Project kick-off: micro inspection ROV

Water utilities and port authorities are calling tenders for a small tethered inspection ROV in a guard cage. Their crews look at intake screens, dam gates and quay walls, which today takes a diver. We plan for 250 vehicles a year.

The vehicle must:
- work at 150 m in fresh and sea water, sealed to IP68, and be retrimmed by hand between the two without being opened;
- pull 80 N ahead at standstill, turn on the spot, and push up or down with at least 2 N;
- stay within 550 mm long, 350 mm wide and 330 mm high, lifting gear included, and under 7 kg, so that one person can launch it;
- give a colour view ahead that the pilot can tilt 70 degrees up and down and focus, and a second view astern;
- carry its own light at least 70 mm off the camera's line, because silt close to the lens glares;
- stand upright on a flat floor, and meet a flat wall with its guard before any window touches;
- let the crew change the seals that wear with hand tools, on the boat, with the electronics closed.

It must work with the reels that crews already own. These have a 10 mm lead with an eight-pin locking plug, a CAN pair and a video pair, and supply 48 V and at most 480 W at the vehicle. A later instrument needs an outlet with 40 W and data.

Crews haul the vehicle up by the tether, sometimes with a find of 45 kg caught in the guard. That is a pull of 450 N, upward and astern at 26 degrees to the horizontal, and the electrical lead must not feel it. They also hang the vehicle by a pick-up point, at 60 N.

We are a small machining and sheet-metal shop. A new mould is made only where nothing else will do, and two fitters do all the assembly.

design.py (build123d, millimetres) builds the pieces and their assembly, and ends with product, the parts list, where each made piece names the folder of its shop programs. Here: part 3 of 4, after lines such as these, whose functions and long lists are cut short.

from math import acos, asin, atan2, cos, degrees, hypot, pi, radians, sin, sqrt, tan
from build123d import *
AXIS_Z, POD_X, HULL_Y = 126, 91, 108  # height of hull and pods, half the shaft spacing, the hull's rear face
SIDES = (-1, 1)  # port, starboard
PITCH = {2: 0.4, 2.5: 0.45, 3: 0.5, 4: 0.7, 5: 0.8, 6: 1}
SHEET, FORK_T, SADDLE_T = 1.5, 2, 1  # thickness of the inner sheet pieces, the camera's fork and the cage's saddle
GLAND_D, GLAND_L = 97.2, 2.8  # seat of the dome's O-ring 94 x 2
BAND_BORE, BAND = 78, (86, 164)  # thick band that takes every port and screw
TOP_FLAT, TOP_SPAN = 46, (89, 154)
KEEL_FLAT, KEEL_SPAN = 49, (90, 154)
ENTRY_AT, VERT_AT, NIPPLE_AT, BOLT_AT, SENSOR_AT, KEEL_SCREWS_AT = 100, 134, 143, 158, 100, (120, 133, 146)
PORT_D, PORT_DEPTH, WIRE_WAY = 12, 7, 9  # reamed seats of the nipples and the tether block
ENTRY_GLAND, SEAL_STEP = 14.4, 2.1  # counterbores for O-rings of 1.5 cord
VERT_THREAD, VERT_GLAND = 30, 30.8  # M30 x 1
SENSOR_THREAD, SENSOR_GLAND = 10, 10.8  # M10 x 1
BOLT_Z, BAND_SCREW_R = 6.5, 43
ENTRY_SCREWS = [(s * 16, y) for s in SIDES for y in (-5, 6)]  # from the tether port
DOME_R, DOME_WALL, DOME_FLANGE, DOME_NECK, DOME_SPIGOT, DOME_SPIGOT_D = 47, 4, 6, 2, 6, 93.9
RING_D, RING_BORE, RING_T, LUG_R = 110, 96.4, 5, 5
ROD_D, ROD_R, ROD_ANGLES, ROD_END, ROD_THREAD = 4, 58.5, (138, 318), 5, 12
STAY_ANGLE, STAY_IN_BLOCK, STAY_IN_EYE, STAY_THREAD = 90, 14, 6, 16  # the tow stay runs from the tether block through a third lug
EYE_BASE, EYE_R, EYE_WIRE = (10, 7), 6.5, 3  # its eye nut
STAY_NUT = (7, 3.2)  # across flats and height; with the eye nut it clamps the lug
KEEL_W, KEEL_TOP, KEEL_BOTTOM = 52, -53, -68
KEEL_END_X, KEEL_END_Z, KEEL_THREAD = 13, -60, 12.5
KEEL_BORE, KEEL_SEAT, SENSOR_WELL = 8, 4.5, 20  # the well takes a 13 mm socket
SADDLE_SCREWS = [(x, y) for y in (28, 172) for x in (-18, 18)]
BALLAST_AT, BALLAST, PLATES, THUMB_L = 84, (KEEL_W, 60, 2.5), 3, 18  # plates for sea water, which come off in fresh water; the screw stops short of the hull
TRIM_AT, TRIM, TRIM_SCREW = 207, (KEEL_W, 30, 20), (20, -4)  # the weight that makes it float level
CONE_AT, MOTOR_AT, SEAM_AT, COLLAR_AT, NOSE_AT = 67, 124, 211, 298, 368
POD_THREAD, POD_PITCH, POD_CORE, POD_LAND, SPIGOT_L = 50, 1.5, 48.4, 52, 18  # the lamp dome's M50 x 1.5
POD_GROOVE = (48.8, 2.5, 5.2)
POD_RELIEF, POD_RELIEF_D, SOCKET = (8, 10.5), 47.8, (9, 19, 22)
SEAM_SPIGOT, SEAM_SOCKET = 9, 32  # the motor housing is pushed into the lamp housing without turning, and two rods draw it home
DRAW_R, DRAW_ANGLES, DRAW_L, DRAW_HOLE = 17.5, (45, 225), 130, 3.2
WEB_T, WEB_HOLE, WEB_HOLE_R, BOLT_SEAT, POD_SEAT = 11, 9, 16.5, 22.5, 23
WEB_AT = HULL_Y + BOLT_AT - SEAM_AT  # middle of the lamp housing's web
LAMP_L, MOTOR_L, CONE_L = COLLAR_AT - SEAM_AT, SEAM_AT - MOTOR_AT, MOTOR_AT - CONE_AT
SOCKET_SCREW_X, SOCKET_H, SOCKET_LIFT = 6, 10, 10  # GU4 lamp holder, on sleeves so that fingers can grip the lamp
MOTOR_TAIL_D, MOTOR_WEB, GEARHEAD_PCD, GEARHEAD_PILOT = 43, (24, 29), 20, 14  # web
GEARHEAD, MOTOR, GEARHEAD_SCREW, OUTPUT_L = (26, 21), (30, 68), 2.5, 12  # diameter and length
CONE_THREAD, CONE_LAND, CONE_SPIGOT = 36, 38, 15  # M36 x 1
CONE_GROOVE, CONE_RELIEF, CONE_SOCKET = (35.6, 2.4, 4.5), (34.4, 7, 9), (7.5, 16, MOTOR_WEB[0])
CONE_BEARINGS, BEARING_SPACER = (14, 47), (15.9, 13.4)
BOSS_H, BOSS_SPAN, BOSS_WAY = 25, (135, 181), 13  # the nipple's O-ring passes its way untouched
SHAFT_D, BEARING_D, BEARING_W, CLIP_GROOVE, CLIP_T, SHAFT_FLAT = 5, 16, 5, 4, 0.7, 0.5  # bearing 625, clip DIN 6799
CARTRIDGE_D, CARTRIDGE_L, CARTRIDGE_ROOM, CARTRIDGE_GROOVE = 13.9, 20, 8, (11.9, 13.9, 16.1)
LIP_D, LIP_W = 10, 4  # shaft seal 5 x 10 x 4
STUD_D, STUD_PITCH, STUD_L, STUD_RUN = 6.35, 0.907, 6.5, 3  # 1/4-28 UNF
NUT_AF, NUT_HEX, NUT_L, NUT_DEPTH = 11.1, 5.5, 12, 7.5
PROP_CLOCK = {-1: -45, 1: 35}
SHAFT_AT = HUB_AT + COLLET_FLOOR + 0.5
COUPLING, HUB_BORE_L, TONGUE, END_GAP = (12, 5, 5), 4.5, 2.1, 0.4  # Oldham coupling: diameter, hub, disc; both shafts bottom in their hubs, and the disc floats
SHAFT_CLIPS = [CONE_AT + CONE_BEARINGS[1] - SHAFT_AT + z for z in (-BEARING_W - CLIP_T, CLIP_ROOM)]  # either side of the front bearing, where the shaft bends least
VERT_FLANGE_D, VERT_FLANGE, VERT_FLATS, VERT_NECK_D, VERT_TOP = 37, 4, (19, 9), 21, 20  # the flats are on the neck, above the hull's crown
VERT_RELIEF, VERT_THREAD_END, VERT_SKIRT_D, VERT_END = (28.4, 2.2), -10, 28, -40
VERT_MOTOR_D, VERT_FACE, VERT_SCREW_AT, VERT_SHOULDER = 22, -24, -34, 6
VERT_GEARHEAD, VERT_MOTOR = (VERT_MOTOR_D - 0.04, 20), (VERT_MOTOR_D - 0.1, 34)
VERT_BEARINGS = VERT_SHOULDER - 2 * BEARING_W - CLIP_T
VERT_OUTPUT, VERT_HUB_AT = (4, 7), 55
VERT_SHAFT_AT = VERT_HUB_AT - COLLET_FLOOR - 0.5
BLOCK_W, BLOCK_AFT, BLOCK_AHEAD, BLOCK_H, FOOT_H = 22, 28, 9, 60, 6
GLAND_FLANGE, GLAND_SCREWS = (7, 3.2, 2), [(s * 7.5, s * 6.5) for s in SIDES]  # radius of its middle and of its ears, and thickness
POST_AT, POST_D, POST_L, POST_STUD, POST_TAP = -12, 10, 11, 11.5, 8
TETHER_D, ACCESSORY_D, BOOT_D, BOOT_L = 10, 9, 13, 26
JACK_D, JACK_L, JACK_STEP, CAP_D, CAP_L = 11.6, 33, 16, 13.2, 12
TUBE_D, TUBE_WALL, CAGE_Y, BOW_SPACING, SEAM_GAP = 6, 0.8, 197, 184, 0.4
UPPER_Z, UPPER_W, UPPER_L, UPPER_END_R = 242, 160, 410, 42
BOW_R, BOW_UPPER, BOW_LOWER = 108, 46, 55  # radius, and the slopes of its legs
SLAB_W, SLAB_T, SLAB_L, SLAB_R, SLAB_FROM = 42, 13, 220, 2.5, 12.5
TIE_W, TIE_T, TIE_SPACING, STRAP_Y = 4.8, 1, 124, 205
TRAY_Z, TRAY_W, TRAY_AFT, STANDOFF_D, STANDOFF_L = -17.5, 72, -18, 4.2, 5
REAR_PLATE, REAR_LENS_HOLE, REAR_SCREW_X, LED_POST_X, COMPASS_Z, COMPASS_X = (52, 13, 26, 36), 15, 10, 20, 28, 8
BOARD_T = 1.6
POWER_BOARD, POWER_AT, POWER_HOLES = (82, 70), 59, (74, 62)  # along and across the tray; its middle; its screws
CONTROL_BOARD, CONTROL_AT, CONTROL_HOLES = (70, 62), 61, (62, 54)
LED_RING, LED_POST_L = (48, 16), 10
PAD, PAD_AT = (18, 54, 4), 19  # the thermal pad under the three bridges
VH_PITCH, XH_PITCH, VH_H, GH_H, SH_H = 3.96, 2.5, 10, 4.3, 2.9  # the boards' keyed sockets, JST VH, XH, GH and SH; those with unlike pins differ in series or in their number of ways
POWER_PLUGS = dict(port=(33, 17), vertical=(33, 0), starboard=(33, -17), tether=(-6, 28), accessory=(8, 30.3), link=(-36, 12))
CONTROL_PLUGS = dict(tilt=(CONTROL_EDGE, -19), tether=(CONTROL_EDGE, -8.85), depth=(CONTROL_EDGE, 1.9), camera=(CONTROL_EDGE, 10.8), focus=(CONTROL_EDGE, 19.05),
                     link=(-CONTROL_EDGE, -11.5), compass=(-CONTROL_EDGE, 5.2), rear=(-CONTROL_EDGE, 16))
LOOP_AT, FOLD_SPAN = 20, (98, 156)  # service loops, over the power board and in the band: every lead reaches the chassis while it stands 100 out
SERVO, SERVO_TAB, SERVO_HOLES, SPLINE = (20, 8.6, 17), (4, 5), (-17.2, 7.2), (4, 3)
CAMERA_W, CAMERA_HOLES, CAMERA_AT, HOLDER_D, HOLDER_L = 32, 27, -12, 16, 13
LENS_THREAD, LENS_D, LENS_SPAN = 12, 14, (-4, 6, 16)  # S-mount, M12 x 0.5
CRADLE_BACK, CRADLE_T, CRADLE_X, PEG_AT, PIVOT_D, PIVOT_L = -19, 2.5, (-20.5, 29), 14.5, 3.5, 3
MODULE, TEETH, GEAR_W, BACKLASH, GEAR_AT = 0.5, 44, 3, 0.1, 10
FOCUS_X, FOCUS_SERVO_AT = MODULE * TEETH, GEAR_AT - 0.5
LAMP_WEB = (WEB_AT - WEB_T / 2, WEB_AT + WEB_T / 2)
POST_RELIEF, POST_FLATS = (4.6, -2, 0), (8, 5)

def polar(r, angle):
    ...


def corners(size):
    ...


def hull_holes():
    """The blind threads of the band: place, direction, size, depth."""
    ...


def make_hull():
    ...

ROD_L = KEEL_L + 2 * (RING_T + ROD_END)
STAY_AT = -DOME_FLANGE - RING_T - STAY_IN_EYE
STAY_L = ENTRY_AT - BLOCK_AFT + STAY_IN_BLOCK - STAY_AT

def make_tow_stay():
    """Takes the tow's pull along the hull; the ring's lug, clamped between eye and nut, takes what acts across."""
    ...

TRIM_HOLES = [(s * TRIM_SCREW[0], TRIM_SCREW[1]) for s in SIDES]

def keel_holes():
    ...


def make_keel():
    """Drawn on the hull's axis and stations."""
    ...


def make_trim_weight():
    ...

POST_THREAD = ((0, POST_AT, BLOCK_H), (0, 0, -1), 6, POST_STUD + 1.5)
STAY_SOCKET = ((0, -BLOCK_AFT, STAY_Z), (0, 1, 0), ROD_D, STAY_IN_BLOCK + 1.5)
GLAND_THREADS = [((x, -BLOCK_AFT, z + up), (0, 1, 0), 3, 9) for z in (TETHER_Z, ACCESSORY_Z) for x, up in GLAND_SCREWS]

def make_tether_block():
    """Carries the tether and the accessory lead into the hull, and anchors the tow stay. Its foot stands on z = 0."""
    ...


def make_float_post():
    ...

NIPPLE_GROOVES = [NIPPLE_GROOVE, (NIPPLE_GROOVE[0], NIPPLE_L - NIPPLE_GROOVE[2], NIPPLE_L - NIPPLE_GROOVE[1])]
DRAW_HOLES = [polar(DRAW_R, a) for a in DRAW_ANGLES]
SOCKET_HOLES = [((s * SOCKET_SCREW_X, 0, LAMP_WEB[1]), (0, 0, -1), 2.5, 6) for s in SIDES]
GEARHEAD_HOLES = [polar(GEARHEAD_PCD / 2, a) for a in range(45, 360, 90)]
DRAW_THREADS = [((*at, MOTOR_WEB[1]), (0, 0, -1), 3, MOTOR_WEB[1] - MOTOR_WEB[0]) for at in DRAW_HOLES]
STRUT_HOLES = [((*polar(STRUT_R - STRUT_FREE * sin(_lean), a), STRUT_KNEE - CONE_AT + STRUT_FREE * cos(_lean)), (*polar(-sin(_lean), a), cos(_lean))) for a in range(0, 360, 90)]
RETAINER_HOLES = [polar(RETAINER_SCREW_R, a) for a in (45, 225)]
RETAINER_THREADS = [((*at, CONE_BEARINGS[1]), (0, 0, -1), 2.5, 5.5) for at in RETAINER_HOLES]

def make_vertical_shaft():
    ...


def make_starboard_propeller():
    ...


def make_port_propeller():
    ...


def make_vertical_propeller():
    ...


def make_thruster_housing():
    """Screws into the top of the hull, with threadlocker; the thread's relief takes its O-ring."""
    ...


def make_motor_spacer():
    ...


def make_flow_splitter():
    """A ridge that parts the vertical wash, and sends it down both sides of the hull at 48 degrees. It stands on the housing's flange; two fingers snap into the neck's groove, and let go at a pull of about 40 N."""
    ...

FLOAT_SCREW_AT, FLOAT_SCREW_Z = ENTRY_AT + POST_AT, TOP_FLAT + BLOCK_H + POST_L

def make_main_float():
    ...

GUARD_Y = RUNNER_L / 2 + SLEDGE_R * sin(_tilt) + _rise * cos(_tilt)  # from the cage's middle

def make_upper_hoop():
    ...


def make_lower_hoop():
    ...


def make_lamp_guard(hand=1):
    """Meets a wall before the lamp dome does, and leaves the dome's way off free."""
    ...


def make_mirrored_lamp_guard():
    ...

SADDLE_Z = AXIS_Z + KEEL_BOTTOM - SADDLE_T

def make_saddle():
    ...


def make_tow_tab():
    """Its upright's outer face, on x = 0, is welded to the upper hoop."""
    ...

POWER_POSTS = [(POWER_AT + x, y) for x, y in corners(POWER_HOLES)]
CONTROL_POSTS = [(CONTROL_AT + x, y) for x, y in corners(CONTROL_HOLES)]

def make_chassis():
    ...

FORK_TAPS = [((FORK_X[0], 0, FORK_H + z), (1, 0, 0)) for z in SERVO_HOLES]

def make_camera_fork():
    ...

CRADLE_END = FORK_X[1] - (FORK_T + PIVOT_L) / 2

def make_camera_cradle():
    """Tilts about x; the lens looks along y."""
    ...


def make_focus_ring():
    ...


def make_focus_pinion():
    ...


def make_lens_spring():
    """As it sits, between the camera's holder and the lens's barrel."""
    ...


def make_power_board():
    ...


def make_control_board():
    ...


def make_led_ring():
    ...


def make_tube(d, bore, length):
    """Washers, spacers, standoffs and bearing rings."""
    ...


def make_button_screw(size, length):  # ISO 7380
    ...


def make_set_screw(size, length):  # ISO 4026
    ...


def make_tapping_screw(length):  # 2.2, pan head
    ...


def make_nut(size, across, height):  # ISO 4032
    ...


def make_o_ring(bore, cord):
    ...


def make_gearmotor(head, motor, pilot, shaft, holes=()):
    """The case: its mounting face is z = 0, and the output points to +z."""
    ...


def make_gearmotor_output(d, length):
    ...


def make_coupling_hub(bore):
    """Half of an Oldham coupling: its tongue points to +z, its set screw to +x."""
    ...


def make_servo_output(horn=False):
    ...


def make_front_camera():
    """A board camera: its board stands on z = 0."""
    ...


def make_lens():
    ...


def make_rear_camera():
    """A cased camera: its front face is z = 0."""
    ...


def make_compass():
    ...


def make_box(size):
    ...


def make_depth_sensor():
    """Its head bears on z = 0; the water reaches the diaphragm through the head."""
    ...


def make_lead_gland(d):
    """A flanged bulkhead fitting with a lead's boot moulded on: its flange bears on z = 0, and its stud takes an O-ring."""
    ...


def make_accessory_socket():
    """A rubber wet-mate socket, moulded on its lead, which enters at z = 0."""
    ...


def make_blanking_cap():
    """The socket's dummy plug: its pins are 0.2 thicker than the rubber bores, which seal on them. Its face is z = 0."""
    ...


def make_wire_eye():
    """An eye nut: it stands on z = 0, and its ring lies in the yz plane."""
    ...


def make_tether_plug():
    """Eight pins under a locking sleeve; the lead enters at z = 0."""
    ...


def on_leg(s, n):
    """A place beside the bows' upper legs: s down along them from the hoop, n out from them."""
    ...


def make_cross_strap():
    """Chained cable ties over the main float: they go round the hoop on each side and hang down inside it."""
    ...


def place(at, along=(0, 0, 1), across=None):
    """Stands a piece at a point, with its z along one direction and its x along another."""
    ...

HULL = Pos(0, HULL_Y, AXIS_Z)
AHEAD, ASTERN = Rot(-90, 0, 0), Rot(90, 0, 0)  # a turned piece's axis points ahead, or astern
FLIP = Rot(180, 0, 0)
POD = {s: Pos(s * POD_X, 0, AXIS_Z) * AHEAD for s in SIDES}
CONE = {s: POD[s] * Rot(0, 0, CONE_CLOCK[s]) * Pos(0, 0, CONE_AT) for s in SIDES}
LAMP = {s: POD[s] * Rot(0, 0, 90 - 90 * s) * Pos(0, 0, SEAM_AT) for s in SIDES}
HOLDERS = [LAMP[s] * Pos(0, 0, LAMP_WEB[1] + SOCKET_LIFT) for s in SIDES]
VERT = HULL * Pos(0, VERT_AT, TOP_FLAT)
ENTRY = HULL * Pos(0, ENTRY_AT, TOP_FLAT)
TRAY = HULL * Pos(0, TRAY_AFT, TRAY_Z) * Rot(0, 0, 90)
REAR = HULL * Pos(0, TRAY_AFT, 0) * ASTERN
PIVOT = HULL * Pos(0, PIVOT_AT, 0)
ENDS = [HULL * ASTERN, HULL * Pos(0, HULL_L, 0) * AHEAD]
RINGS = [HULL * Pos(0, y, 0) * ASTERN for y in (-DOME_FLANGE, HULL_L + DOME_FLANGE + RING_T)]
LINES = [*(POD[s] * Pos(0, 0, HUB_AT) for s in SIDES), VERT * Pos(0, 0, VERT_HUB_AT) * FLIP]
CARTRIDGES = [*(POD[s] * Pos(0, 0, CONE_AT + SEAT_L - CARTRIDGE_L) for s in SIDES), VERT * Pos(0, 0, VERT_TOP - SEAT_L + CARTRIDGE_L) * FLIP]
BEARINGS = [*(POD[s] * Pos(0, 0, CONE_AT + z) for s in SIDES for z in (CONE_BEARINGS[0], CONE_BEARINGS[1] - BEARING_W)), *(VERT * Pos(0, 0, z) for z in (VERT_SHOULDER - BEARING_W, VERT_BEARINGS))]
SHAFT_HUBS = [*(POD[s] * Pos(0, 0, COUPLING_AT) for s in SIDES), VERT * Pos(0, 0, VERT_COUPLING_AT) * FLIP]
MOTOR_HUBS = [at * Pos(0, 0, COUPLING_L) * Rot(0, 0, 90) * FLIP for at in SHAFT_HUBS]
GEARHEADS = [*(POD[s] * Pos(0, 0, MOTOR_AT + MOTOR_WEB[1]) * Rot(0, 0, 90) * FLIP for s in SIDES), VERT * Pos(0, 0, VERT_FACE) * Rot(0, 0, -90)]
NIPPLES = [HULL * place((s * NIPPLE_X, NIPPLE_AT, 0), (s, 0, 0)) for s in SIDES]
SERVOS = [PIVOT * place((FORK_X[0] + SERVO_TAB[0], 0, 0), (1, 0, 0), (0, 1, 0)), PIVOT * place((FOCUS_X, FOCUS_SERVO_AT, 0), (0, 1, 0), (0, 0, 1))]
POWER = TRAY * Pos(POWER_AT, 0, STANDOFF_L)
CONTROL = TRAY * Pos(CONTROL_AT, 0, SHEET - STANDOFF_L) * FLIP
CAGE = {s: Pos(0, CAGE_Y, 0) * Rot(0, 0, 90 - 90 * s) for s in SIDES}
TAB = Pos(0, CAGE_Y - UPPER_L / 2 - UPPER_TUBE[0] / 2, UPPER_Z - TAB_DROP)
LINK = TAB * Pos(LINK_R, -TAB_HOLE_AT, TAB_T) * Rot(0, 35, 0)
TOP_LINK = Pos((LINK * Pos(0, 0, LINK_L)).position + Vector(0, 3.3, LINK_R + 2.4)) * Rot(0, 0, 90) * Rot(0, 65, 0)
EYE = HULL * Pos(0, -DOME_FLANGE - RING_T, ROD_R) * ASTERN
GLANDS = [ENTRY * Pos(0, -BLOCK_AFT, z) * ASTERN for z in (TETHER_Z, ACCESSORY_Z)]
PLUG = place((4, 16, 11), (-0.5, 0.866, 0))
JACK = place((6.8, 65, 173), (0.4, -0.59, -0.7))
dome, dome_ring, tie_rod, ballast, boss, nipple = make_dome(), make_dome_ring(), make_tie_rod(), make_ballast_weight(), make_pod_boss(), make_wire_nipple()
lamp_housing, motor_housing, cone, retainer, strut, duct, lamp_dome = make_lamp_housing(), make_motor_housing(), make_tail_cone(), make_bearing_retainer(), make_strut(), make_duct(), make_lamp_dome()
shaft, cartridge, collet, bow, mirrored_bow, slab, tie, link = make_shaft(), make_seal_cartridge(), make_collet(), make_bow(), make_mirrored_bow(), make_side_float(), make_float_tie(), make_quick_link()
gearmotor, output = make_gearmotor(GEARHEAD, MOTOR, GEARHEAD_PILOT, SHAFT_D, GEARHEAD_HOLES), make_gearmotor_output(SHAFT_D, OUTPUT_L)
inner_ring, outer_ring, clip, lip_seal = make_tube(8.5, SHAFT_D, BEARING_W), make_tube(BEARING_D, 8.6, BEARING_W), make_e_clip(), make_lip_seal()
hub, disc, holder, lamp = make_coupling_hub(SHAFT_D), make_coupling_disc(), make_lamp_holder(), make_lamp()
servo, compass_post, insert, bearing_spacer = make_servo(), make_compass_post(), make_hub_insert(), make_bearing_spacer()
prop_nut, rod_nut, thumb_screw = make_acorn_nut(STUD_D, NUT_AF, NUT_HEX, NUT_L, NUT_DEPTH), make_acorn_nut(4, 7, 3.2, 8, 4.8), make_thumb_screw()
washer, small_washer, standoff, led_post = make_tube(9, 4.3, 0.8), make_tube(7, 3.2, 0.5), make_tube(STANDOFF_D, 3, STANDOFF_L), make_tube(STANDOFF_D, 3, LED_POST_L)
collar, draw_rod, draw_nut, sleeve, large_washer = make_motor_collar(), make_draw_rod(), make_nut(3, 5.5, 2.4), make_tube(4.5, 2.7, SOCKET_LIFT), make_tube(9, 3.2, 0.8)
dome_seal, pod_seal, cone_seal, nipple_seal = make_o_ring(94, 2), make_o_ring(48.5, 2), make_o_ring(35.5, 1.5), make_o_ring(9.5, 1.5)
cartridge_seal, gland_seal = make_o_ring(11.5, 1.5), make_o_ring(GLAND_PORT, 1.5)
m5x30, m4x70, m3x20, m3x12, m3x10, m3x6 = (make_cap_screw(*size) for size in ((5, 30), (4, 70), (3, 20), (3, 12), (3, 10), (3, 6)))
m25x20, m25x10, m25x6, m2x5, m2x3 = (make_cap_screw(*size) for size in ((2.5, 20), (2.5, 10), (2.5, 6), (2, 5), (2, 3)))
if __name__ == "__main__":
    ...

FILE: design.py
    ring_screw, saddle_screw, board_screw, hub_screw, motor_screw, tapping = make_button_screw(4, 16), make_button_screw(4, 10), make_button_screw(3, 6), make_set_screw(3, 4), make_set_screw(3, 3), make_tapping_screw(6.5)
    middle = lambda g: Pos(0, 0, (g[1] + g[2]) / 2)
    rod_ends = [(at * Pos(*polar(ROD_R, a), z)) * turn for a in ROD_ANGLES for at, z, turn in ((RINGS[0], RING_T, Pos()), (RINGS[1], 0, FLIP))]

    assembly = Compound(children=[
        HULL * make_hull(),  # Hull-1
        *[at * dome for at in ENDS],  # Dome
        *[at * Pos(0, 0, -GLAND_L / 2) * dome_seal for at in ENDS],  # Dome O-ring
        *[at * dome_ring for at in RINGS],  # Dome ring
        *[RINGS[1] * Pos(*polar(ROD_R, a), -ROD_END) * tie_rod for a in ROD_ANGLES],  # Tie rod
        *[at * washer for at in rod_ends],  # Rod washer
        *[at * Pos(0, 0, 0.8) * rod_nut for at in rod_ends],  # Rod nut
        HULL * make_keel(),  # Keel-1
        *[HULL * Pos(0, y, KEEL_BOTTOM + KEEL_SEAT) * FLIP * small_washer for y in KEEL_SCREWS_AT],  # Keel washer
        *[HULL * Pos(0, y, KEEL_BOTTOM + KEEL_SEAT - 0.5) * FLIP * m3x20 for y in KEEL_SCREWS_AT],  # Keel screw
        *[at * Pos(s * KEEL_END_X, KEEL_END_Z, z) * turn * ring_screw for at, z, turn in ((RINGS[0], RING_T, Pos()), (RINGS[1], 0, FLIP)) for s in SIDES],  # Ring screw
        HULL * Pos(0, SENSOR_AT, -KEEL_FLAT) * FLIP * make_depth_sensor(),  # Depth sensor-1
        HULL * Pos(0, SENSOR_AT, SEAL_STEP / 2 - KEEL_FLAT) * make_o_ring(8, 1.5),  # Sensor O-ring-1
        ENTRY * make_tether_block(),  # Tether block-1
        ENTRY * Pos(0, 0, -SEAL_STEP / 2) * make_o_ring(PORT_D, 1.5),  # Block O-ring-1
        *[ENTRY * Pos(*xy, FOOT_H) * large_washer for xy in ENTRY_SCREWS],  # Block washer
        *[ENTRY * Pos(*xy, FOOT_H + 0.8) * m3x12 for xy in ENTRY_SCREWS],  # Block screw
        GLANDS[0] * make_lead_gland(TETHER_D),  # Tether gland-1
        GLANDS[1] * make_lead_gland(ACCESSORY_D),  # Accessory gland-1
        *[at * Pos(0, 0, -SEAL_STEP / 2) * gland_seal for at in GLANDS],  # Gland O-ring
        *[at * Pos(*xy, GLAND_FLANGE[2]) * m3x10 for at in GLANDS for xy in GLAND_SCREWS],  # Gland screw
        HULL * Pos(0, STAY_AT, ROD_R) * AHEAD * make_tow_stay(),  # Tow stay-1
        HULL * Pos(0, -DOME_FLANGE, ROD_R) * AHEAD * make_nut(ROD_D, *STAY_NUT),  # Stay nut-1
        EYE * make_wire_eye(),  # Wire eye-1
        PLUG * make_tether_plug(),  # Tether plug-1
        JACK * make_accessory_socket(),  # Accessory socket-1
        JACK * Pos(0, 0, JACK_L) * make_blanking_cap(),  # Blanking cap-1
        ENTRY * Pos(0, POST_AT, BLOCK_H) * make_float_post(),  # Float post-1
        HULL * make_main_float(),  # Main float-1
        HULL * Pos(0, FLOAT_SCREW_AT, FLOAT_SCREW_Z) * make_tube(15, 5.3, 1.2),  # Float washer-1
        HULL * Pos(0, FLOAT_SCREW_AT, FLOAT_SCREW_Z + 1.2) * make_button_screw(5, 8),  # Float screw-1

        *[HULL * Pos(0, BOSS_SPAN[0], 0) * AHEAD * Rot(0, 0, 90 - 90 * s) * boss for s in SIDES],  # Pod boss
        *[at * nipple for at in NIPPLES],  # Wire nipple
        *[at * middle(g) * nipple_seal for at in NIPPLES for g in NIPPLE_GROOVES],  # Nipple O-ring
        *[LAMP[s] * lamp_housing for s in SIDES],  # Lamp housing
        *[LAMP[s] * place((BOLT_SEAT, k * BOLT_Z, WEB_AT), (1, 0, 0)) * m4x70 for s in SIDES for k in SIDES],  # Pod bolt
        *[at * Pos(k * SOCKET_SCREW_X, 0, -SOCKET_LIFT) * sleeve for at in HOLDERS for k in SIDES],  # Holder sleeve
        *[at * holder for at in HOLDERS],  # Lamp holder
        *[at * Pos(k * SOCKET_SCREW_X, 0, 5) * m25x20 for at in HOLDERS for k in SIDES],  # Holder screw
        *[at * Pos(0, 0, SOCKET_H) * lamp for at in HOLDERS],  # Lamp
        *[LAMP[s] * Pos(0, 0, LAMP_L) * lamp_dome for s in SIDES],  # Lamp dome
        *[POD[s] * Pos(0, 0, z) * middle(POD_GROOVE) * pod_seal for s in SIDES for z in (SEAM_AT, COLLAR_AT)],  # Pod O-ring
        *[POD[s] * Pos(0, 0, MOTOR_AT) * motor_housing for s in SIDES],  # Motor housing
        *[POD[s] * Pos(0, 0, SEAM_AT + SEAM_SPIGOT) * collar for s in SIDES],  # Motor collar
        *[POD[s] * Pos(*xy, MOTOR_AT + MOTOR_WEB[0] + DRAW_L) * draw_rod for s in SIDES for xy in DRAW_HOLES],  # Draw rod
        *[POD[s] * Pos(*xy, SEAM_AT + LAMP_WEB[1]) * small_washer for s in SIDES for xy in DRAW_HOLES],  # Draw washer
        *[POD[s] * Pos(*xy, SEAM_AT + LAMP_WEB[1] + 0.5) * draw_nut for s in SIDES for xy in DRAW_HOLES],  # Draw nut
        *[at * gearmotor for at in GEARHEADS[:2]],  # Gearmotor
        *[at * output for at in GEARHEADS[:2]],  # Gearmotor output
        *[at * Pos(*xy, MOTOR_WEB[1] - MOTOR_WEB[0]) * m25x10 for at in GEARHEADS[:2] for xy in GEARHEAD_HOLES],  # Gearhead screw
        *[at * hub for at in MOTOR_HUBS[:2]],  # Motor hub
        *[at * Pos(0, 0, COUPLING[1] + END_GAP) * disc for at in SHAFT_HUBS],  # Coupling disc
        *[at * hub for at in SHAFT_HUBS],  # Shaft hub
        *[at * place((d / 2 - SHAFT_FLAT + 4, 0, COUPLING[1] / 2), (1, 0, 0)) * hub_screw for at, d in zip(SHAFT_HUBS + MOTOR_HUBS, (SHAFT_D,) * 5 + (4,))],  # Hub set screw
        *[CONE[s] * cone for s in SIDES],  # Tail cone
        *[CONE[s] * Pos(0, 0, CONE_L) * middle(CONE_GROOVE) * cone_seal for s in SIDES],  # Cone O-ring
        *[CONE[s] * Pos(0, 0, CONE_BEARINGS[0] + BEARING_W) * bearing_spacer for s in SIDES],  # Bearing spacer
        *[CONE[s] * Pos(0, 0, CONE_BEARINGS[1]) * retainer for s in SIDES],  # Bearing retainer
        *[CONE[s] * Pos(*xy, CONE_BEARINGS[1] + SHEET) * m25x6 for s in SIDES for xy in RETAINER_HOLES],  # Retainer screw
        *[CONE[s] * Pos(0, 0, -CONE_AT) * Rot(0, 0, a) * strut for s in SIDES for a in range(0, 360, 90)],  # Strut
        *[CONE[s] * Pos(0, 0, -CONE_AT) * duct for s in SIDES],  # Duct
        *[POD[s] * Pos(0, 0, SHAFT_AT) * shaft for s in SIDES],  # Shaft
        *[at * clip for at in [*(POD[s] * Pos(0, 0, SHAFT_AT + z) for s in SIDES for z in SHAFT_CLIPS), VERT * Pos(0, 0, VERT_BEARINGS + BEARING_W)]],  # Shaft clip
        *[at * inner_ring for at in BEARINGS],  # Bearing inner ring
        *[at * outer_ring for at in BEARINGS],  # Bearing outer ring
        *[at * cartridge for at in CARTRIDGES],  # Seal cartridge
        *[at * end * lip_seal for at in CARTRIDGES for end in (Pos(), Pos(0, 0, CARTRIDGE_L - LIP_W))],  # Lip seal

        *[at * middle(CARTRIDGE_GROOVE) * cartridge_seal for at in CARTRIDGES],  # Cartridge O-ring
        *[at * collet for at in LINES],  # Collet
        *[at * insert for at in LINES],  # Hub insert
        *[at * FLIP * prop_nut for at in LINES],  # Propeller nut
        LINES[0] * Rot(0, 0, PROP_CLOCK[-1]) * make_port_propeller(),  # Port propeller-1
        LINES[1] * Rot(0, 0, PROP_CLOCK[1]) * make_starboard_propeller(),  # Starboard propeller-1

        LINES[2] * make_vertical_propeller(),  # Vertical propeller-1
        VERT * make_thruster_housing(),  # Thruster housing-1
        VERT * Pos(0, 0, -SEAL_STEP / 2) * make_o_ring(28, 1.5),  # Thruster O-ring-1
        VERT * Pos(0, 0, VERT_SHAFT_AT) * FLIP * make_vertical_shaft(),  # Vertical shaft-1
        VERT * Pos(0, 0, VERT_FACE) * make_motor_spacer(),  # Motor spacer-1
        GEARHEADS[2] * make_gearmotor(VERT_GEARHEAD, VERT_MOTOR, 12, 4),  # Vertical gearmotor-1
        GEARHEADS[2] * make_gearmotor_output(*VERT_OUTPUT),  # Vertical gearmotor output-1
        MOTOR_HUBS[2] * make_coupling_hub(4),  # Vertical motor hub-1
        *[VERT * place((s * (VERT_MOTOR_D / 2 + 2.98), 0, VERT_SCREW_AT), (s, 0, 0)) * motor_screw for s in SIDES],  # Motor set screw
        VERT * Pos(0, 0, VERT_FLANGE) * make_flow_splitter(),  # Flow splitter-1

        TRAY * make_chassis(),  # Chassis-1
        *[HULL * Pos(s * BAND_SCREW_R, BAND[0] - SHEET, 0) * ASTERN * m3x6 for s in SIDES],  # Chassis screw
        *[at * standoff for at in [*(TRAY * Pos(*xy) for xy in POWER_POSTS), *(TRAY * Pos(*xy, SHEET) * FLIP for xy in CONTROL_POSTS)]],  # Standoff
        TRAY * Pos(POWER_AT + PAD_AT, 0, (SHEET + STANDOFF_L - PAD[2]) / 2) * make_box(PAD),  # Thermal pad-1
        POWER * make_power_board(),  # Power board-1
        CONTROL * make_control_board(),  # Control board-1
        *[REAR * Pos(s * LED_POST_X, 0, -SHEET) * led_post for s in SIDES],  # LED post
        REAR * Pos(0, 0, LED_POST_L - SHEET) * make_led_ring(),  # LED ring-1
        *[at * Pos(*xy, BOARD_T) * board_screw for at, holes in ((POWER, corners(POWER_HOLES)), (CONTROL, corners(CONTROL_HOLES)), (REAR * Pos(0, 0, LED_POST_L - SHEET), [(s * LED_POST_X, 0) for s in SIDES])) for xy in holes],  # Board screw
        REAR * Pos(0, 0, -SHEET) * make_rear_camera(),  # Rear camera-1
        *[REAR * Pos(s * REAR_SCREW_X, 0, 0) * m2x5 for s in SIDES],  # Rear camera screw
        *[REAR * Pos(s * COMPASS_X, COMPASS_Z, -SHEET) * FLIP * compass_post for s in SIDES],  # Compass post
        REAR * Pos(0, COMPASS_Z, -SHEET - 6) * FLIP * make_compass(),  # Compass-1
        TRAY * Pos(12, 0, 0) * FLIP * make_box((16, 40, 3.5)),  # Desiccant-1

        HULL * Pos(0, BAND[1], 0) * AHEAD * make_camera_fork(),  # Camera fork-1
        *[HULL * Pos(0, BAND[1] + FORK_T, s * BAND_SCREW_R) * AHEAD * m3x6 for s in SIDES],  # Fork screw
        SERVOS[0] * servo,  # Tilt servo-1
        SERVOS[0] * make_servo_output(horn=True),  # Tilt servo output-1
        SERVOS[1] * servo,  # Focus servo-1
        SERVOS[1] * make_servo_output(),  # Focus servo output-1
        *[SERVOS[0] * Pos(x, 0, -SERVO_TAB[1]) * FLIP * m2x3 for x in SERVO_HOLES],  # Servo screw
        PIVOT * make_camera_cradle(),  # Camera cradle-1
        PIVOT * place((CRADLE_END, 0, 0), (1, 0, 0)) * make_tube(PIVOT_D, 2.3, PIVOT_L),  # Pivot bush-1
        PIVOT * place((CRADLE_END + PIVOT_L, 0, 0), (1, 0, 0)) * make_tapping_screw(9.5),  # Pivot screw-1
        PIVOT * Pos(0, CAMERA_AT, 0) * AHEAD * make_front_camera(),  # Front camera-1
        *[at * tapping for at in [*(PIVOT * Pos(x, CAMERA_AT + BOARD_T, z) * AHEAD for x, z in corners((CAMERA_HOLES, CAMERA_HOLES))), *(SERVOS[1] * Pos(x, 0, -SERVO_TAB[0]) for x in SERVO_HOLES)]],  # Cradle screw
        PIVOT * AHEAD * make_lens(),  # Lens-1
        PIVOT * Pos(0, CAMERA_AT + HOLDER_L, 0) * AHEAD * make_lens_spring(),  # Lens spring-1
        PIVOT * Pos(0, GEAR_AT, 0) * AHEAD * make_focus_ring(),  # Focus ring-1
        PIVOT * Pos(FOCUS_X, GEAR_AT, 0) * AHEAD * Rot(0, 0, 180 / TEETH) * make_focus_pinion(),  # Focus pinion-1

        Pos(0, CAGE_Y, TUBE_D / 2) * make_lower_hoop(),  # Lower hoop-1
        Pos(0, CAGE_Y, UPPER_Z) * make_upper_hoop(),  # Upper hoop-1
        *[CAGE[s] * Pos(0, -BOW_SPACING / 2, 0) * bow for s in SIDES],  # Bow
        *[CAGE[s] * Pos(0, BOW_SPACING / 2, 0) * mirrored_bow for s in SIDES],  # Mirrored bow
        CAGE[-1] * Pos(0, -GUARD_Y, 0) * make_lamp_guard(),  # Lamp guard-1
        CAGE[1] * Pos(0, GUARD_Y, 0) * make_mirrored_lamp_guard(),  # Mirrored lamp guard-1
        Pos(0, 0, SADDLE_Z) * make_saddle(),  # Saddle-1
        *[Pos(x, HULL_Y + y, SADDLE_Z) * FLIP * saddle_screw for x, y in SADDLE_SCREWS],  # Saddle screw
        *[Pos(0, HULL_Y + BALLAST_AT, SADDLE_Z - k * BALLAST[2]) * ballast for k in range(1, PLATES + 1)],  # Ballast weight
        Pos(0, HULL_Y + BALLAST_AT, SADDLE_Z - PLATES * BALLAST[2]) * FLIP * make_tube(11, 5.3, 0.5),  # Ballast washer-1
        Pos(0, HULL_Y + BALLAST_AT, SADDLE_Z - PLATES * BALLAST[2] - 0.5) * FLIP * thumb_screw,  # Ballast screw-1
        HULL * Pos(0, TRIM_AT, KEEL_BOTTOM - TRIM[2]) * make_trim_weight(),  # Trim weight-1
        *[HULL * Pos(x, TRIM_AT + y, KEEL_BOTTOM - TRIM[2]) * FLIP * m5x30 for x, y in TRIM_HOLES],  # Trim screw
        TAB * Rot(0, 0, 90) * make_tow_tab(),  # Tow tab-1
        *[at * link for at in (LINK, TOP_LINK)],  # Quick link
        *[CAGE[s] * ASTERN * Pos(*on_leg(SLAB_FROM + SLAB_W / 2, k * (TUBE_D + SLAB_T) / 2)) * Rot(0, 0, -BOW_UPPER) * slab for s in SIDES for k in SIDES],  # Side float
        *[CAGE[s] * Pos(0, k * TIE_SPACING / 2, 0) * ASTERN * tie for s in SIDES for k in SIDES],  # Float tie
        Pos(0, STRAP_Y, 0) * ASTERN * make_cross_strap(),  # Cross strap-1
    ])

    def copies(name, *numbers):
        return [f"{name}-{k}" for k in numbers]

    def at(frame, x=0, y=0, z=0):
        return [round(v, 3) for v in (frame * Pos(x, y, z)).position]

    def made(name, material, finish, **more):
        return {name: {"folder": name.lower().replace(" ", "_"), "material": material, "finish": finish, **more}}

    def bought(name, what, material=None, finish=None, grams=None, **more):
        return {name: {"bought": what, **{k: v for k, v in dict(material=material, finish=finish, grams=grams).items() if v}, **more}}

    def thread(male, d, pitch, start, end):
        """Along z between two heights, or between two points."""
        return {"male": male, "d": d, "pitch": pitch, **{k: [0, 0, v] if isinstance(v, (int, float)) else list(v) for k, v in (("from", start), ("to", end))}}

    def blind(holes):
        return [thread(False, size, PITCH[size], start, Vector(start) + Vector(along) * depth) for start, along, size, depth in holes]

    def put(names, way=None, travel=40, **more):
        return {"put": [names] if isinstance(names, str) else names, **({"from": list(way), "travel": travel} if way else {}), **more}

    ALU, SHEET_ALU, STEEL, ACETAL = "aluminium 6061-T6", "aluminium 5052-H32", "stainless steel 316", "acetal (POM)"
    BLACK, YELLOW, AMBER = "#1b1c1f plastic", "#d4ae1e plastic", "#d6961e plastic"
    GUNMETAL, SLATE, JET = "#8b929b anodised aluminium", "#55595f anodised aluminium", "#1b1c1f anodised aluminium"
    SERVO_NAME = "sub-micro servo 5 V, 0.07 N m, 180 degrees, splined output"
    GEARMOTOR_NAME, VERT_GEARMOTOR_NAME = "brushed DC gear motor 48 V 100 W, 30 mm, 4.5:1", "brushed DC gear motor 48 V 24 W, 22 mm, 3.3:1"
    hub_thread = lambda bore: [thread(False, 3, 0.5, (COUPLING[0] / 2, 0, COUPLING[1] / 2), (bore / 2, 0, COUPLING[1] / 2))]
    pieces = {
        **made("Hull", ALU, SLATE, threads=blind(sum(hull_holes().values(), [])) + [
            thread(False, VERT_THREAD, 1, (0, VERT_AT, TOP_FLAT - SEAL_STEP), (0, VERT_AT, 36)), thread(False, SENSOR_THREAD, 1, (0, SENSOR_AT, SEAL_STEP - KEEL_FLAT), (0, SENSOR_AT, -BAND_BORE / 2))]),
        **made("Dome", "acrylic", "clear"),
        **made("Dome ring", ALU, JET),
        **made("Tie rod", STEEL, STEEL, threads=[thread(True, ROD_D, 0.7, 0, ROD_THREAD), thread(True, ROD_D, 0.7, ROD_L - ROD_THREAD, ROD_L)]),
        **made("Tow stay", STEEL, STEEL, threads=[thread(True, ROD_D, 0.7, 0, STAY_THREAD), thread(True, ROD_D, 0.7, STAY_L - STAY_THREAD, STAY_L)]),  # cold-drawn bar, which yields at 450 MPa
        **made("Keel", ACETAL, BLACK, threads=blind([*sum(keel_holes().values(), []), ((0, BALLAST_AT, KEEL_BOTTOM), (0, 0, 1), 5, KEEL_TOP - KEEL_BOTTOM)])),
        **made("Ballast weight", "brass C360", "brass"),
        **made("Trim weight", "brass C360", "brass"),
        **made("Tether block", ACETAL, BLACK, threads=blind([POST_THREAD, STAY_SOCKET, *GLAND_THREADS])),
        **made("Float post", STEEL, STEEL, threads=[thread(True, 6, 1, -POST_STUD, POST_RELIEF[1]), thread(False, 5, 0.8, POST_L, POST_L - POST_TAP)]),
        **made("Main float", "foam", YELLOW),  # rigid closed-cell polyurethane of FLOAT_DENSITY, which crushes at 5 MPa; moulded in colour with its own hard skin
        **made("Side float", "foam", AMBER),  # sawn from rigid closed-cell PVC board of 200 kg/m3, which crushes at 5 MPa
        **made("Pod boss", ALU, SLATE),
        **made("Wire nipple", ACETAL, "white plastic"),
        **made("Lamp housing", ALU, GUNMETAL, threads=[thread(True, POD_THREAD, POD_PITCH, LAMP_L + POD_RELIEF[1], LAMP_L + SPIGOT_L), *blind(SOCKET_HOLES)]),
        **made("Motor housing", ALU, GUNMETAL, threads=[thread(False, CONE_THREAD, 1, *CONE_SOCKET[:2]), *blind(DRAW_THREADS)]),
        **made("Motor collar", ALU, "aluminium"),
        **made("Tail cone", ALU, JET, threads=[thread(True, CONE_THREAD, 1, CONE_L + CONE_RELIEF[2], CONE_L + CONE_SPIGOT), *blind(RETAINER_THREADS)]),
        **made("Lamp dome", "PC", "clear", threads=[thread(False, POD_THREAD, POD_PITCH, *SOCKET[:2])]),
        **made("Bearing retainer", SHEET_ALU, "aluminium"),
        **made("Bearing spacer", ACETAL, "white plastic"),
        **made("Strut", STEEL, "black paint"),  # hard-drawn tube, which the epoxy plugs at both ends
        **made("Duct", "ASA", "#2e3033 plastic"),
        **made("Shaft", STEEL, STEEL),
        **made("Vertical shaft", STEEL, STEEL),
        **made("Seal cartridge", "acrylic", "clear"),
        **made("Collet", STEEL, STEEL, threads=[thread(True, STUD_D, STUD_PITCH, -STUD_L, STUD_RUN)]),
        **made("Hub insert", STEEL, STEEL),
        **made("Port propeller", "PA6-GF30", "#0e0f14 plastic"),
        **made("Starboard propeller", "PA6-GF30", "#0e0f14 plastic"),
        **made("Vertical propeller", "PA12", "#0e0f14 plastic"),
        **made("Thruster housing", ALU, JET, threads=[thread(True, VERT_THREAD, 1, VERT_THREAD_END, -VERT_RELIEF[1]),
                                                                *(thread(False, 3, 0.5, (s * VERT_SKIRT_D / 2, 0, VERT_SCREW_AT), (s * VERT_MOTOR_D / 2, 0, VERT_SCREW_AT)) for s in SIDES)]),
        **made("Motor spacer", ACETAL, "white plastic"),
        **made("Flow splitter", "PA12", BLACK),
        **made("Chassis", SHEET_ALU, "aluminium"),
        **made("Camera fork", SHEET_ALU, "aluminium", threads=blind([(start, along, 2, FORK_T) for start, along in FORK_TAPS])),
        **made("Camera cradle", "PA12", BLACK),
        **made("Focus ring", ACETAL, "white plastic"),
        **made("Focus pinion", ACETAL, "white plastic"),
        **made("Lens spring", "stainless steel 304", STEEL),
        **made("Power board", "FR4", "green"),
        **made("Control board", "FR4", "green"),
        **made("LED ring", "FR4", "black"),
        **made("Upper hoop", STEEL, STEEL),
        **made("Lower hoop", STEEL, STEEL),
        **made("Bow", STEEL, STEEL),
        **made("Mirrored bow", STEEL, STEEL),
        **made("Lamp guard", STEEL, STEEL),
        **made("Mirrored lamp guard", STEEL, STEEL),
        **made("Saddle", STEEL, STEEL),
        **made("Tow tab", STEEL, STEEL),

        **bought("Gearmotor", GEARMOTOR_NAME, "steel", "blackened steel", 330, threads=[thread(False, GEARHEAD_SCREW, PITCH[GEARHEAD_SCREW], (*xy, 0), (*xy, -6)) for xy in GEARHEAD_HOLES]),
        **bought("Gearmotor output", GEARMOTOR_NAME, "steel", "steel", 3.5),
        **bought("Vertical gearmotor", VERT_GEARMOTOR_NAME, "steel", "blackened steel", 107),
        **bought("Vertical gearmotor output", VERT_GEARMOTOR_NAME, "steel", "steel", 1.6),
        **bought("Motor hub", "Oldham hub 12, blind bore 5", ALU, "aluminium", threads=hub_thread(SHAFT_D)),
        **bought("Shaft hub", "Oldham hub 12, blind bore 5", ALU, "aluminium", threads=hub_thread(SHAFT_D)),
        **bought("Coupling disc", "Oldham disc 12", ACETAL, BLACK),
        **bought("Vertical motor hub", "Oldham hub 12, blind bore 4", ALU, "aluminium", threads=hub_thread(4)),
        **bought("Bearing inner ring", "BEARING 625", "stainless steel 420"),
        **bought("Bearing outer ring", "BEARING 625", "stainless steel 420"),
        **bought("Shaft clip", "DIN6799 4", "stainless spring steel 301"),
        **bought("Lip seal", "U-cup shaft seal 5 x 10 x 4, 20 bar", "rubber NBR", "black rubber"),
        **bought("Propeller nut", "acorn nut 1/4-28 UNF, 7/16 across flats", STEEL, STEEL, threads=[thread(False, STUD_D, STUD_PITCH, 0, NUT_DEPTH)]),
        **{name: {"bought": f"ORING {size}", "material": "rubber NBR"} for name, size in (
            ("Dome O-ring", "94x2"), ("Pod O-ring", "48.5x2"), ("Cone O-ring", "35.5x1.5"), ("Thruster O-ring", "28x1.5"), ("Cartridge O-ring", "11.5x1.5"), ("Block O-ring", "12x1.5"),
            ("Gland O-ring", "10x1.5"), ("Nipple O-ring", "9.5x1.5"), ("Sensor O-ring", "8x1.5"))},
        # Propeller nuts, set screws, draw rods, the tow stay with its nuts and the screws of gearheads and retainers get threadlocker; stainless in wet aluminium gets anti-seize
        **{name: {"bought": size, "material": STEEL, "finish": STEEL} for name, size in (
            ("Rod nut", "DIN1587 M4"), ("Rod washer", "ISO7089 M4"), ("Keel screw", "ISO4762 M3x20"), ("Ring screw", "ISO7380 M4x16"), ("Block screw", "ISO4762 M3x12"), ("Float screw", "ISO7380 M5x8"),
            ("Pod bolt", "ISO4762 M4x70"), ("Holder screw", "ISO4762 M2.5x20"), ("Gearhead screw", "ISO4762 M2.5x10"), ("Hub set screw", "ISO4026 M3x4"), ("Retainer screw", "ISO4762 M2.5x6"),
            ("Motor set screw", "ISO4026 M3x3"), ("Chassis screw", "ISO4762 M3x6"), ("Fork screw", "ISO4762 M3x6"), ("Board screw", "ISO7380 M3x6"), ("Rear camera screw", "ISO4762 M2x5"), ("Servo screw", "ISO4762 M2x3"),
            ("Cradle screw", "TAPPING 2.2x6.5"), ("Pivot screw", "TAPPING 2.2x9.5"), ("Saddle screw", "ISO7380 M4x10"), ("Standoff", "STANDOFF M3x5"), ("LED post", "STANDOFF M3x10"),
            ("Trim screw", "ISO4762 M5x30"), ("Ballast washer", "DIN137 M5"), ("Keel washer", "ISO7089 M3"), ("Gland screw", "ISO4762 M3x10"),
            ("Draw rod", f"ROD M3x{DRAW_L}"), ("Draw nut", "ISO4032 M3"), ("Draw washer", "ISO7089 M3"), ("Stay nut", "ISO4032 M4"))},
        **bought("Wire eye", "eye nut M4", STEEL, STEEL, threads=[thread(False, ROD_D, 0.7, 0, EYE_BASE[1])]),
        **bought("Block washer", "large washer DIN 9021 M3", STEEL, STEEL),
        **bought("Holder sleeve", "spacer sleeve 4.5 x 2.7 x 10", "brass", "brass"),
        **bought("Float washer", "large washer DIN 9021 M5", STEEL, STEEL),
        **bought("Ballast screw", f"knurled thumb screw DIN 653 M5x{THUMB_L}", STEEL, STEEL, threads=[thread(True, 5, 0.8, 0, -THUMB_L)]),
        **bought("Lamp", "halogen reflector lamp MR11 GU4 24 V 20 W", "glass", "chrome", 12),
        **bought("Lamp holder", "ceramic lamp holder GU4 with leads", "ceramic", "white plastic", 6),
        **bought("Tilt servo", f"{SERVO_NAME} with arm", "ABS", "#20306a plastic", 4.5),
        **bought("Tilt servo output", f"{SERVO_NAME} with arm", "PA6", "white plastic", 0.4),
        **bought("Focus servo", SERVO_NAME, "ABS", "#20306a plastic", 4.5),
        **bought("Focus servo output", SERVO_NAME, "PA6", "white plastic", 0.3),
        **bought("Pivot bush", "spacer sleeve 3.5 x 2.3 x 3", "brass", "brass"),
        **bought("Front camera", "colour board camera 32 x 32, 570 lines, 12 V 1.2 W", "FR4", BLACK, 12, threads=[thread(False, LENS_THREAD, 0.5, HOLDER_L, 4)]),
        **bought("Lens", "wide-angle lens M12 x 0.5", "glass", BLACK, 5, threads=[thread(True, LENS_THREAD, 0.5, *LENS_SPAN[:2])]),
        **bought("Rear camera", "monochrome miniature camera, 430 lines, 12 V 1 W", "ABS", BLACK, 18, threads=[thread(False, 2, 0.4, (s * REAR_SCREW_X, 0, 0), (s * REAR_SCREW_X, 0, -5)) for s in SIDES]),
        **bought("Compass", "compass module I2C 5 V", "FR4", "#1f4fa0 plastic", 2),
        **bought("Compass post", "snap-in nylon board support 6 mm", "PA6", "white plastic"),
        **bought("Depth sensor", "pressure sensor 20 bar, M10 x 1, 5 V", STEEL, STEEL, 14, threads=[thread(True, SENSOR_THREAD, 1, -2.2, -11)]),
        **bought("Thermal pad", "self-adhesive thermal gap pad 18 x 54", "silicone", "#7f9fc0 plastic"),
        **bought("Desiccant", "self-adhesive silica gel pack 2 g", "card", "white plastic", 2),
        # Each gland is a hollow metal stud, potted, under a neoprene boot; the leads come with gland and connector moulded on
        **bought("Tether gland", "moulded flange gland 10 of the tether lead", STEEL, "black rubber", 16),
        **bought("Accessory gland", "moulded flange gland 10 of the accessory lead", STEEL, "black rubber", 15),
        **bought("Tether plug", "underwater power connector, DC supply 48 V 10 A, 8 pins, with locking sleeve", "rubber CR", "black rubber", 35),
        **bought("Accessory socket", "moulded wet-mate socket, 4 contacts, of the accessory lead", "rubber CR", "black rubber", 6),
        **bought("Blanking cap", "dummy plug for the wet-mate socket", "rubber CR", "black rubber", 2),
        **bought("Quick link", "quick link 3 mm", STEEL, STEEL),
        **bought("Float tie", "cable tie 4.8 x 200", "PA6", BLACK, flexible=True),
        **bought("Cross strap", "cable tie 4.8 x 370, chained", "PA6", BLACK, flexible=True),
    }

    X, Y, Z, MX, MY, MZ = (1, 0, 0), (0, 1, 0), (0, 0, 1), (-1, 0, 0), (0, -1, 0), (0, 0, -1)
    joins = [
        *([name, hoop, "weld"] for name in copies("Bow", 1, 2) + copies("Mirrored bow", 1, 2) + ["Lamp guard-1", "Mirrored lamp guard-1"] for hoop in ("Lower hoop-1", "Upper hoop-1")),  # TIG, in a jig
        ["Saddle-1", "Lower hoop-1", "weld"], ["Tow tab-1", "Upper hoop-1", "weld"],
        ["Quick link-1", "Tow tab-1", "linked"], ["Quick link-2", "Quick link-1", "linked"],
        *([f"Float tie-{2 * k + t}", f"Side float-{2 * k + f}", "tie"] for k in (0, 1) for t in (1, 2) for f in (1, 2)),
        *([name, "Upper hoop-1", "tie"] for name in [*copies("Float tie", 1, 2, 3, 4), "Cross strap-1"]),
        *([f"Strut-{k + 1}", f"{piece}-{k // 4 + 1}", "glue"] for k in range(8) for piece in ("Tail cone", "Duct")),  # marine epoxy, in sockets
        *([f"Lip seal-{k + 1}", f"Seal cartridge-{k // 2 + 1}", "press"] for k in range(6)),
        *([f"Cartridge O-ring-{k + 1}", seat, "snap"] for k, seat in enumerate(("Tail cone-1", "Tail cone-2", "Thruster housing-1"))),
        *([f"Collet-{k + 1}", name, "clamp"] for k, name in enumerate(("Shaft-1", "Shaft-2", "Vertical shaft-1"))),  # taper collets, shut by a nut along the axis
        ["Port propeller-1", "Hub insert-1", "overmould"], ["Starboard propeller-1", "Hub insert-2", "overmould"], ["Hub insert-3", "Vertical propeller-1", "glue"],  # epoxy, on the knurl
        *([f"Motor collar-{k}", f"Motor housing-{k}", "glue"] for k in (1, 2)),  # heat-conducting epoxy, cured with the motor in place
        ["Blanking cap-1", "Accessory socket-1", "press"],
        *([name, "Chassis-1", "press"] for name in [*copies("Standoff", *range(1, 9)), *copies("LED post", 1, 2)]),  # self-clinching: the sheet flows under their heads
        *([post, piece, "snap"] for post in copies("Compass post", 1, 2) for piece in ("Chassis-1", "Compass-1")),
        *([f"Lamp-{k}", f"Lamp holder-{k}", "press"] for k in (1, 2)),  # the holder's spring contacts grip the pins
        ["Flow splitter-1", "Thruster housing-1", "snap"], ["Desiccant-1", "Chassis-1", "glue"], ["Thermal pad-1", "Chassis-1", "glue"],
        ["Tilt servo output-1", "Camera cradle-1", "glue"],  # only the servo's arm is bonded; the spline pulls out of it
        ["Focus servo output-1", "Focus pinion-1", "press"], ["Focus ring-1", "Lens-1", "press"],
    ]

    def rotor(k, propeller):
        return [propeller, *(f"{name}-{k}" for name in ("Shaft", "Collet", "Hub insert", "Propeller nut", "Shaft hub", "Coupling disc", "Motor hub", "Gearmotor output")),
                *copies("Shaft clip", 2 * k - 1, 2 * k), *copies("Bearing inner ring", 2 * k - 1, 2 * k), *copies("Hub set screw", k, k + 3)]

    bodies = {
        "hull": ["Hull-1"],
        "port propeller": rotor(1, "Port propeller-1"),
        "starboard propeller": rotor(2, "Starboard propeller-1"),
        "vertical propeller": [*(f"Vertical {name}-1" for name in ("propeller", "shaft", "motor hub", "gearmotor output")), "Shaft hub-3", "Coupling disc-3",
                               "Collet-3", "Hub insert-3", "Propeller nut-3", "Shaft clip-5", *copies("Bearing inner ring", 5, 6), *copies("Hub set screw", 3, 6)],
        "camera cradle": ["Camera cradle-1", "Tilt servo output-1", "Pivot bush-1", "Pivot screw-1", "Front camera-1", "Focus servo-1", *copies("Cradle screw", *range(1, 7))],
        "lens": ["Lens-1", "Focus ring-1"],
        "focus pinion": ["Focus pinion-1", "Focus servo output-1"],
    }

    def direction(frame, v=Z):
        return [round(b - a, 4) for a, b in zip(at(frame), at(frame, *v))]

    def cartridge_steps(k):
        way = direction(CARTRIDGES[k - 1])
        return [{"group": f"cartridge {k}", "steps": [put(f"Seal cartridge-{k}"), put(f"Lip seal-{2 * k - 1}", [-v for v in way], 10), put(f"Lip seal-{2 * k}", way, 10), put(f"Cartridge O-ring-{k}", way, 12)]},
                put(f"@cartridge {k}", [-v for v in way], 70)]

    def propeller_steps(k, propeller, way):
        hub = [put(f"Hub insert-{k}"), put(propeller, way)] if k < 3 else [put(propeller), put(f"Hub insert-{k}", [-v for v in way])]
        return [{"group": f"propeller {k}", "steps": hub}, put(f"Collet-{k}", way, 60), put(f"@propeller {k}", way, 70), put(f"Propeller nut-{k}", way)]

    def pod_steps(k, s):
        out, pair, four = (s, 0, 0), (2 * k - 1, 2 * k), range(4 * k - 3, 4 * k + 1)
        return [
            {"group": f"nipple {k}", "steps": [put(f"Wire nipple-{k}"), put(f"Nipple O-ring-{pair[0]}", (-s, 0, 0), 10), put(f"Nipple O-ring-{pair[1]}", out, 10)]},
            put(f"@nipple {k}", out), put(f"Pod boss-{k}", out), put(f"Lamp housing-{k}", out), put(copies("Pod bolt", *pair), out, 80),
            {"group": f"gearmotor {k}", "steps": [
                put([f"Gearmotor-{k}", f"Gearmotor output-{k}"]), put(f"Motor hub-{k}", MY), put(f"Hub set screw-{k + 3}", direction(MOTOR_HUBS[k - 1], X), 10), put(f"Motor housing-{k}", MY, 130),
                put(copies("Gearhead screw", *four), MY), put(f"Coupling disc-{k}", MY), put(copies("Draw rod", *pair), Y, 100), put(f"Motor collar-{k}", Y, 70), put(f"Pod O-ring-{pair[0]}", Y, 75)]},
            put(f"@gearmotor {k}", MY, 80), put(copies("Draw washer", *pair), Y, 60), put(copies("Draw nut", *pair), Y, 60),
            put(copies("Holder sleeve", *pair), Y, 60), put(f"Lamp holder-{k}", Y, 60), put(copies("Holder screw", *pair), Y, 60), put(f"Lamp-{k}", Y, 60), put(f"Pod O-ring-{pair[1]}", Y), put(f"Lamp dome-{k}", Y)]

    def tail_steps(k, s):
        pair, four = (2 * k - 1, 2 * k), range(4 * k - 3, 4 * k + 1)
        return [
            {"group": f"cone {k}", "steps": [
                put(f"Shaft-{k}"), put(f"Shaft clip-{pair[0]}", MX, 10), put([f"Bearing inner ring-{pair[1]}", f"Bearing outer ring-{pair[1]}"], Y), put(f"Shaft clip-{pair[1]}", MX, 10),
                put(f"Bearing spacer-{k}", MY, 90), put([f"Bearing inner ring-{pair[0]}", f"Bearing outer ring-{pair[0]}"], MY, 70), put(f"Bearing retainer-{k}", Y),
                put(f"Shaft hub-{k}", Y), put(f"Hub set screw-{k}", X, 10), put(f"Tail cone-{k}", MY, 130), put(copies("Retainer screw", *pair), Y), put(f"Cone O-ring-{k}", Y),
                *(put(f"Strut-{n}", direction(CONE[s], [-v for v in along]), 15) for n, (_, along) in zip(four, STRUT_HOLES)), put(f"Duct-{k}", MY, 30)]},
            put(f"@cone {k}", MY), *cartridge_steps(k), *propeller_steps(k, f"{'Port' if s < 0 else 'Starboard'} propeller-1", MY)]

    order = [
        {"group": "cage", "steps": [put("Lower hoop-1"), put("Saddle-1", Z), put(["Bow-1", "Mirrored bow-1"], Z), put(["Bow-2", "Mirrored bow-2"], Z), put(["Lamp guard-1", "Mirrored lamp guard-1"], Z), put("Upper hoop-1", Z), put("Tow tab-1", MY)]},
        put("Hull-1"), *pod_steps(1, -1), *pod_steps(2, 1),
        {"group": "vertical drive", "steps": [
            put("Vertical shaft-1"), put(["Bearing inner ring-5", "Bearing outer ring-5"], MZ), put("Shaft clip-5", MX, 10), put(["Bearing inner ring-6", "Bearing outer ring-6"], MZ),
            put("Shaft hub-3", MZ), put("Hub set screw-3", X, 10), put("Thruster housing-1", Z, 90), put("Motor spacer-1", MZ)]},
        {"group": "vertical gearmotor", "steps": [put(["Vertical gearmotor-1", "Vertical gearmotor output-1"]), put("Vertical motor hub-1", Z), put("Hub set screw-6", direction(MOTOR_HUBS[2], X), 10), put("Coupling disc-3", Z)]},
        {"group": "vertical thruster", "steps": [put("@vertical drive"), put("@vertical gearmotor", MZ), put("Motor set screw-1", MX, 10), put("Motor set screw-2", X, 10), put("Thruster O-ring-1", MZ, 90)]},
        put("@vertical thruster", Z, 100), *cartridge_steps(3),
        *({"group": f"{lead.lower()} lead", "steps": [put(f"{lead} gland-1"), put(f"Gland O-ring-{k}", Y, 15)]} for k, lead in ((1, "Tether"), (2, "Accessory"))),
        {"group": "tether entry", "steps": [put("Tether block-1"), put("@tether lead", MY), put("@accessory lead", MY), put(copies("Gland screw", 1, 2, 3, 4), MY), put("Block O-ring-1", MZ)]},
        put("@tether entry", Z), put(copies("Block washer", 1, 2, 3, 4), Z, 60), put(copies("Block screw", 1, 2, 3, 4), Z, 70),
        {"group": "depth sensor", "steps": [put("Depth sensor-1"), put("Sensor O-ring-1", Z, 20)]}, put("@depth sensor", MZ),
        {"group": "chassis", "steps": [
            put("Chassis-1"), put(copies("Standoff", 1, 2, 3, 4), MZ, 10), put(copies("Standoff", 5, 6, 7, 8), Z, 10), put(copies("LED post", 1, 2), Y, 12),
            put("Rear camera-1", Y, 25), put(copies("Rear camera screw", 1, 2), MY), put(copies("Compass post", 1, 2), Y, 10), put("Compass-1", Y, 10),
            put("LED ring-1", MY), put(copies("Board screw", 9, 10), MY), put("Thermal pad-1", Z), put("Power board-1", Z), put(copies("Board screw", 1, 2, 3, 4), Z),
            put("Control board-1", MZ), put(copies("Board screw", 5, 6, 7, 8), MZ), put("Desiccant-1", MZ)]},
        {"group": "camera", "steps": [
            put("Camera cradle-1"), put("Front camera-1", Y), put(copies("Cradle screw", 1, 2, 3, 4), Y), put(["Focus servo-1", "Focus servo output-1"], Y), put(copies("Cradle screw", 5, 6), Y),
            put("Lens spring-1", Y), put("Lens-1", Y), put("Focus ring-1", Y), put("Focus pinion-1", Y), put("Camera fork-1", MY, 70), put(["Tilt servo-1", "Tilt servo output-1"], MX, 20), put(copies("Servo screw", 1, 2), MX, 20), put("Pivot bush-1", X, 15), put("Pivot screw-1", X, 15)]},
        put("@camera", Y, 60), put(copies("Fork screw", 1, 2), Y, 60),
        put("@chassis", MY, 110), put(copies("Chassis screw", 1, 2), MY, 100),  # every lead is plugged in first, while the sockets stand outside the hull
        put("Keel-1", MZ), put(copies("Keel washer", 1, 2, 3), MZ), put(copies("Keel screw", 1, 2, 3), MZ), put("Tow stay-1", MY, 110), put("Stay nut-1", MY),
        *(step for k, way in ((1, MY), (2, Y)) for step in (put(f"Dome O-ring-{k}", way, 50), put(f"Dome-{k}", way, 45), put(f"Dome ring-{k}", way, 55), put(copies("Ring screw", 2 * k - 1, 2 * k), way))),
        put(copies("Tie rod", 1, 2), Y, 240), put(copies("Rod washer", 1, 3), MY, 60), put(copies("Rod nut", 1, 3), MY, 60), put(copies("Rod washer", 2, 4), Y, 12), put(copies("Rod nut", 2, 4), Y, 12),
        put("Wire eye-1", MY),  # the stay's nut is run up to the lug once the rods are tight
        *tail_steps(1, -1), *tail_steps(2, 1),
        put("@cage", Y, 400), put(copies("Saddle screw", 1, 2, 3, 4), MZ), put("Trim weight-1", MZ), put(copies("Trim screw", 1, 2), MZ, 50),
        *(put(name, MZ) for name in (*copies("Ballast weight", *range(1, PLATES + 1)), "Ballast washer-1", "Ballast screw-1")),
        put("Flow splitter-1", Z, 50), *propeller_steps(3, "Vertical propeller-1", Z),
        put("Float post-1", Z), put("Main float-1", Z, 90), put("Float washer-1", Z), put("Float screw-1", Z),
        *(put(f"Side float-{n}", MY, 220) for n in (1, 2, 3, 4)), put(copies("Float tie", 1, 2, 3, 4), in_place="tied"), put("Cross strap-1", in_place="tied"),
        put("Quick link-1", in_place="opened"), put("Quick link-2", in_place="opened"),
        put("Tether plug-1", Y), put("Accessory socket-1", MY),  # they come with their leads and glands
        put("Blanking cap-1", direction(JACK), 14),
    ]

    def leg(body, frame, r, *points):
        """Straight runs between points, joined by bends of the radius r."""
        points = [Vector(at(frame, *p)) for p in points]
        ways = [(b - a).normalized() for a, b in zip(points, points[1:])]
        marks = [(points[0], ways[0])]
        for p, u, v in zip(points[1:], ways, ways[1:]):
            half = radians(u.get_angle(v)) / 2
            middle = [(p + (v - u).normalized() * r * (1 / cos(half) - 1), (u + v).normalized())] if half > 0.4 else []
            marks += [(p - u * r * tan(half), u), *middle, (p + v * r * tan(half), v)]
        return [[body, [round(c, 2) for c in p], [round(c, 3) for c in u]] for p, u in [*marks, (points[-1], ways[-1])]]

    def wire(name, d, colour, *points, after=()):
        return {"name": name, "d": d, "finish": f"{colour} plastic", "through": [*after, *leg("hull", HULL, 3.8 * d, *points)]}

    def power_pin(name, along=0, across=0, height=VH_H, pitch=VH_PITCH):
        x, y = POWER_PLUGS[name]
        return Vector(-y - across * pitch, TRAY_AFT + POWER_AT + x + along * pitch, TRAY_Z + STANDOFF_L + BOARD_T + height)

    def control_pin(name, height=GH_H):
        x, y = CONTROL_PLUGS[name]
        return Vector(y, TRAY_AFT + CONTROL_AT + x + (2 if x > 0 else -2), TRAY_Z + SHEET - STANDOFF_L - BOARD_T - height / 2)

    def out_of(pin, **change):
        """The socket's pin and the corner that its wire runs straight to, corner first."""
        return tuple(change.get(k, v) for k, v in zip("xyz", pin)), tuple(pin)

    def over_board(pin, high=25, low=9, turn=LOOP_AT):
        """A service loop: from the band aft over the power board, and forward again to the socket."""
        return (pin.X, BAND[0] + 2, high), (pin.X, turn, high), (pin.X, turn, low), *out_of(pin, z=low)

    def across_board(pin, high, x, turn):
        """A service loop for the sockets at the port edge: aft along the starboard side, and across."""
        return (x - 22, BAND[0] - 8, high), (x, 52, high), (x, turn, high), (pin.X, turn, high), *out_of(pin, z=high)

    def under_board(pin, x, turn, high=21, low=2):
        """A service loop over the power board, for a socket under the tray."""
        return (x, BAND[0], high), (x, turn, high), (x, turn, low), (x, ENTRY_AT - 3, low), *out_of(pin, y=ENTRY_AT - 3)

    def folded(pin, x):
        """A service loop in the band, beside the vertical motor, for a lead from the bow."""
        (aft, ahead), (top, middle, bottom) = FOLD_SPAN, (-10, -20, -30)
        return (x, ahead, top), (x, aft, top), (x, aft, middle), (x, ahead, middle), (x, ahead, bottom), (x, aft, bottom), *out_of(pin, y=BAND[0] - 2)
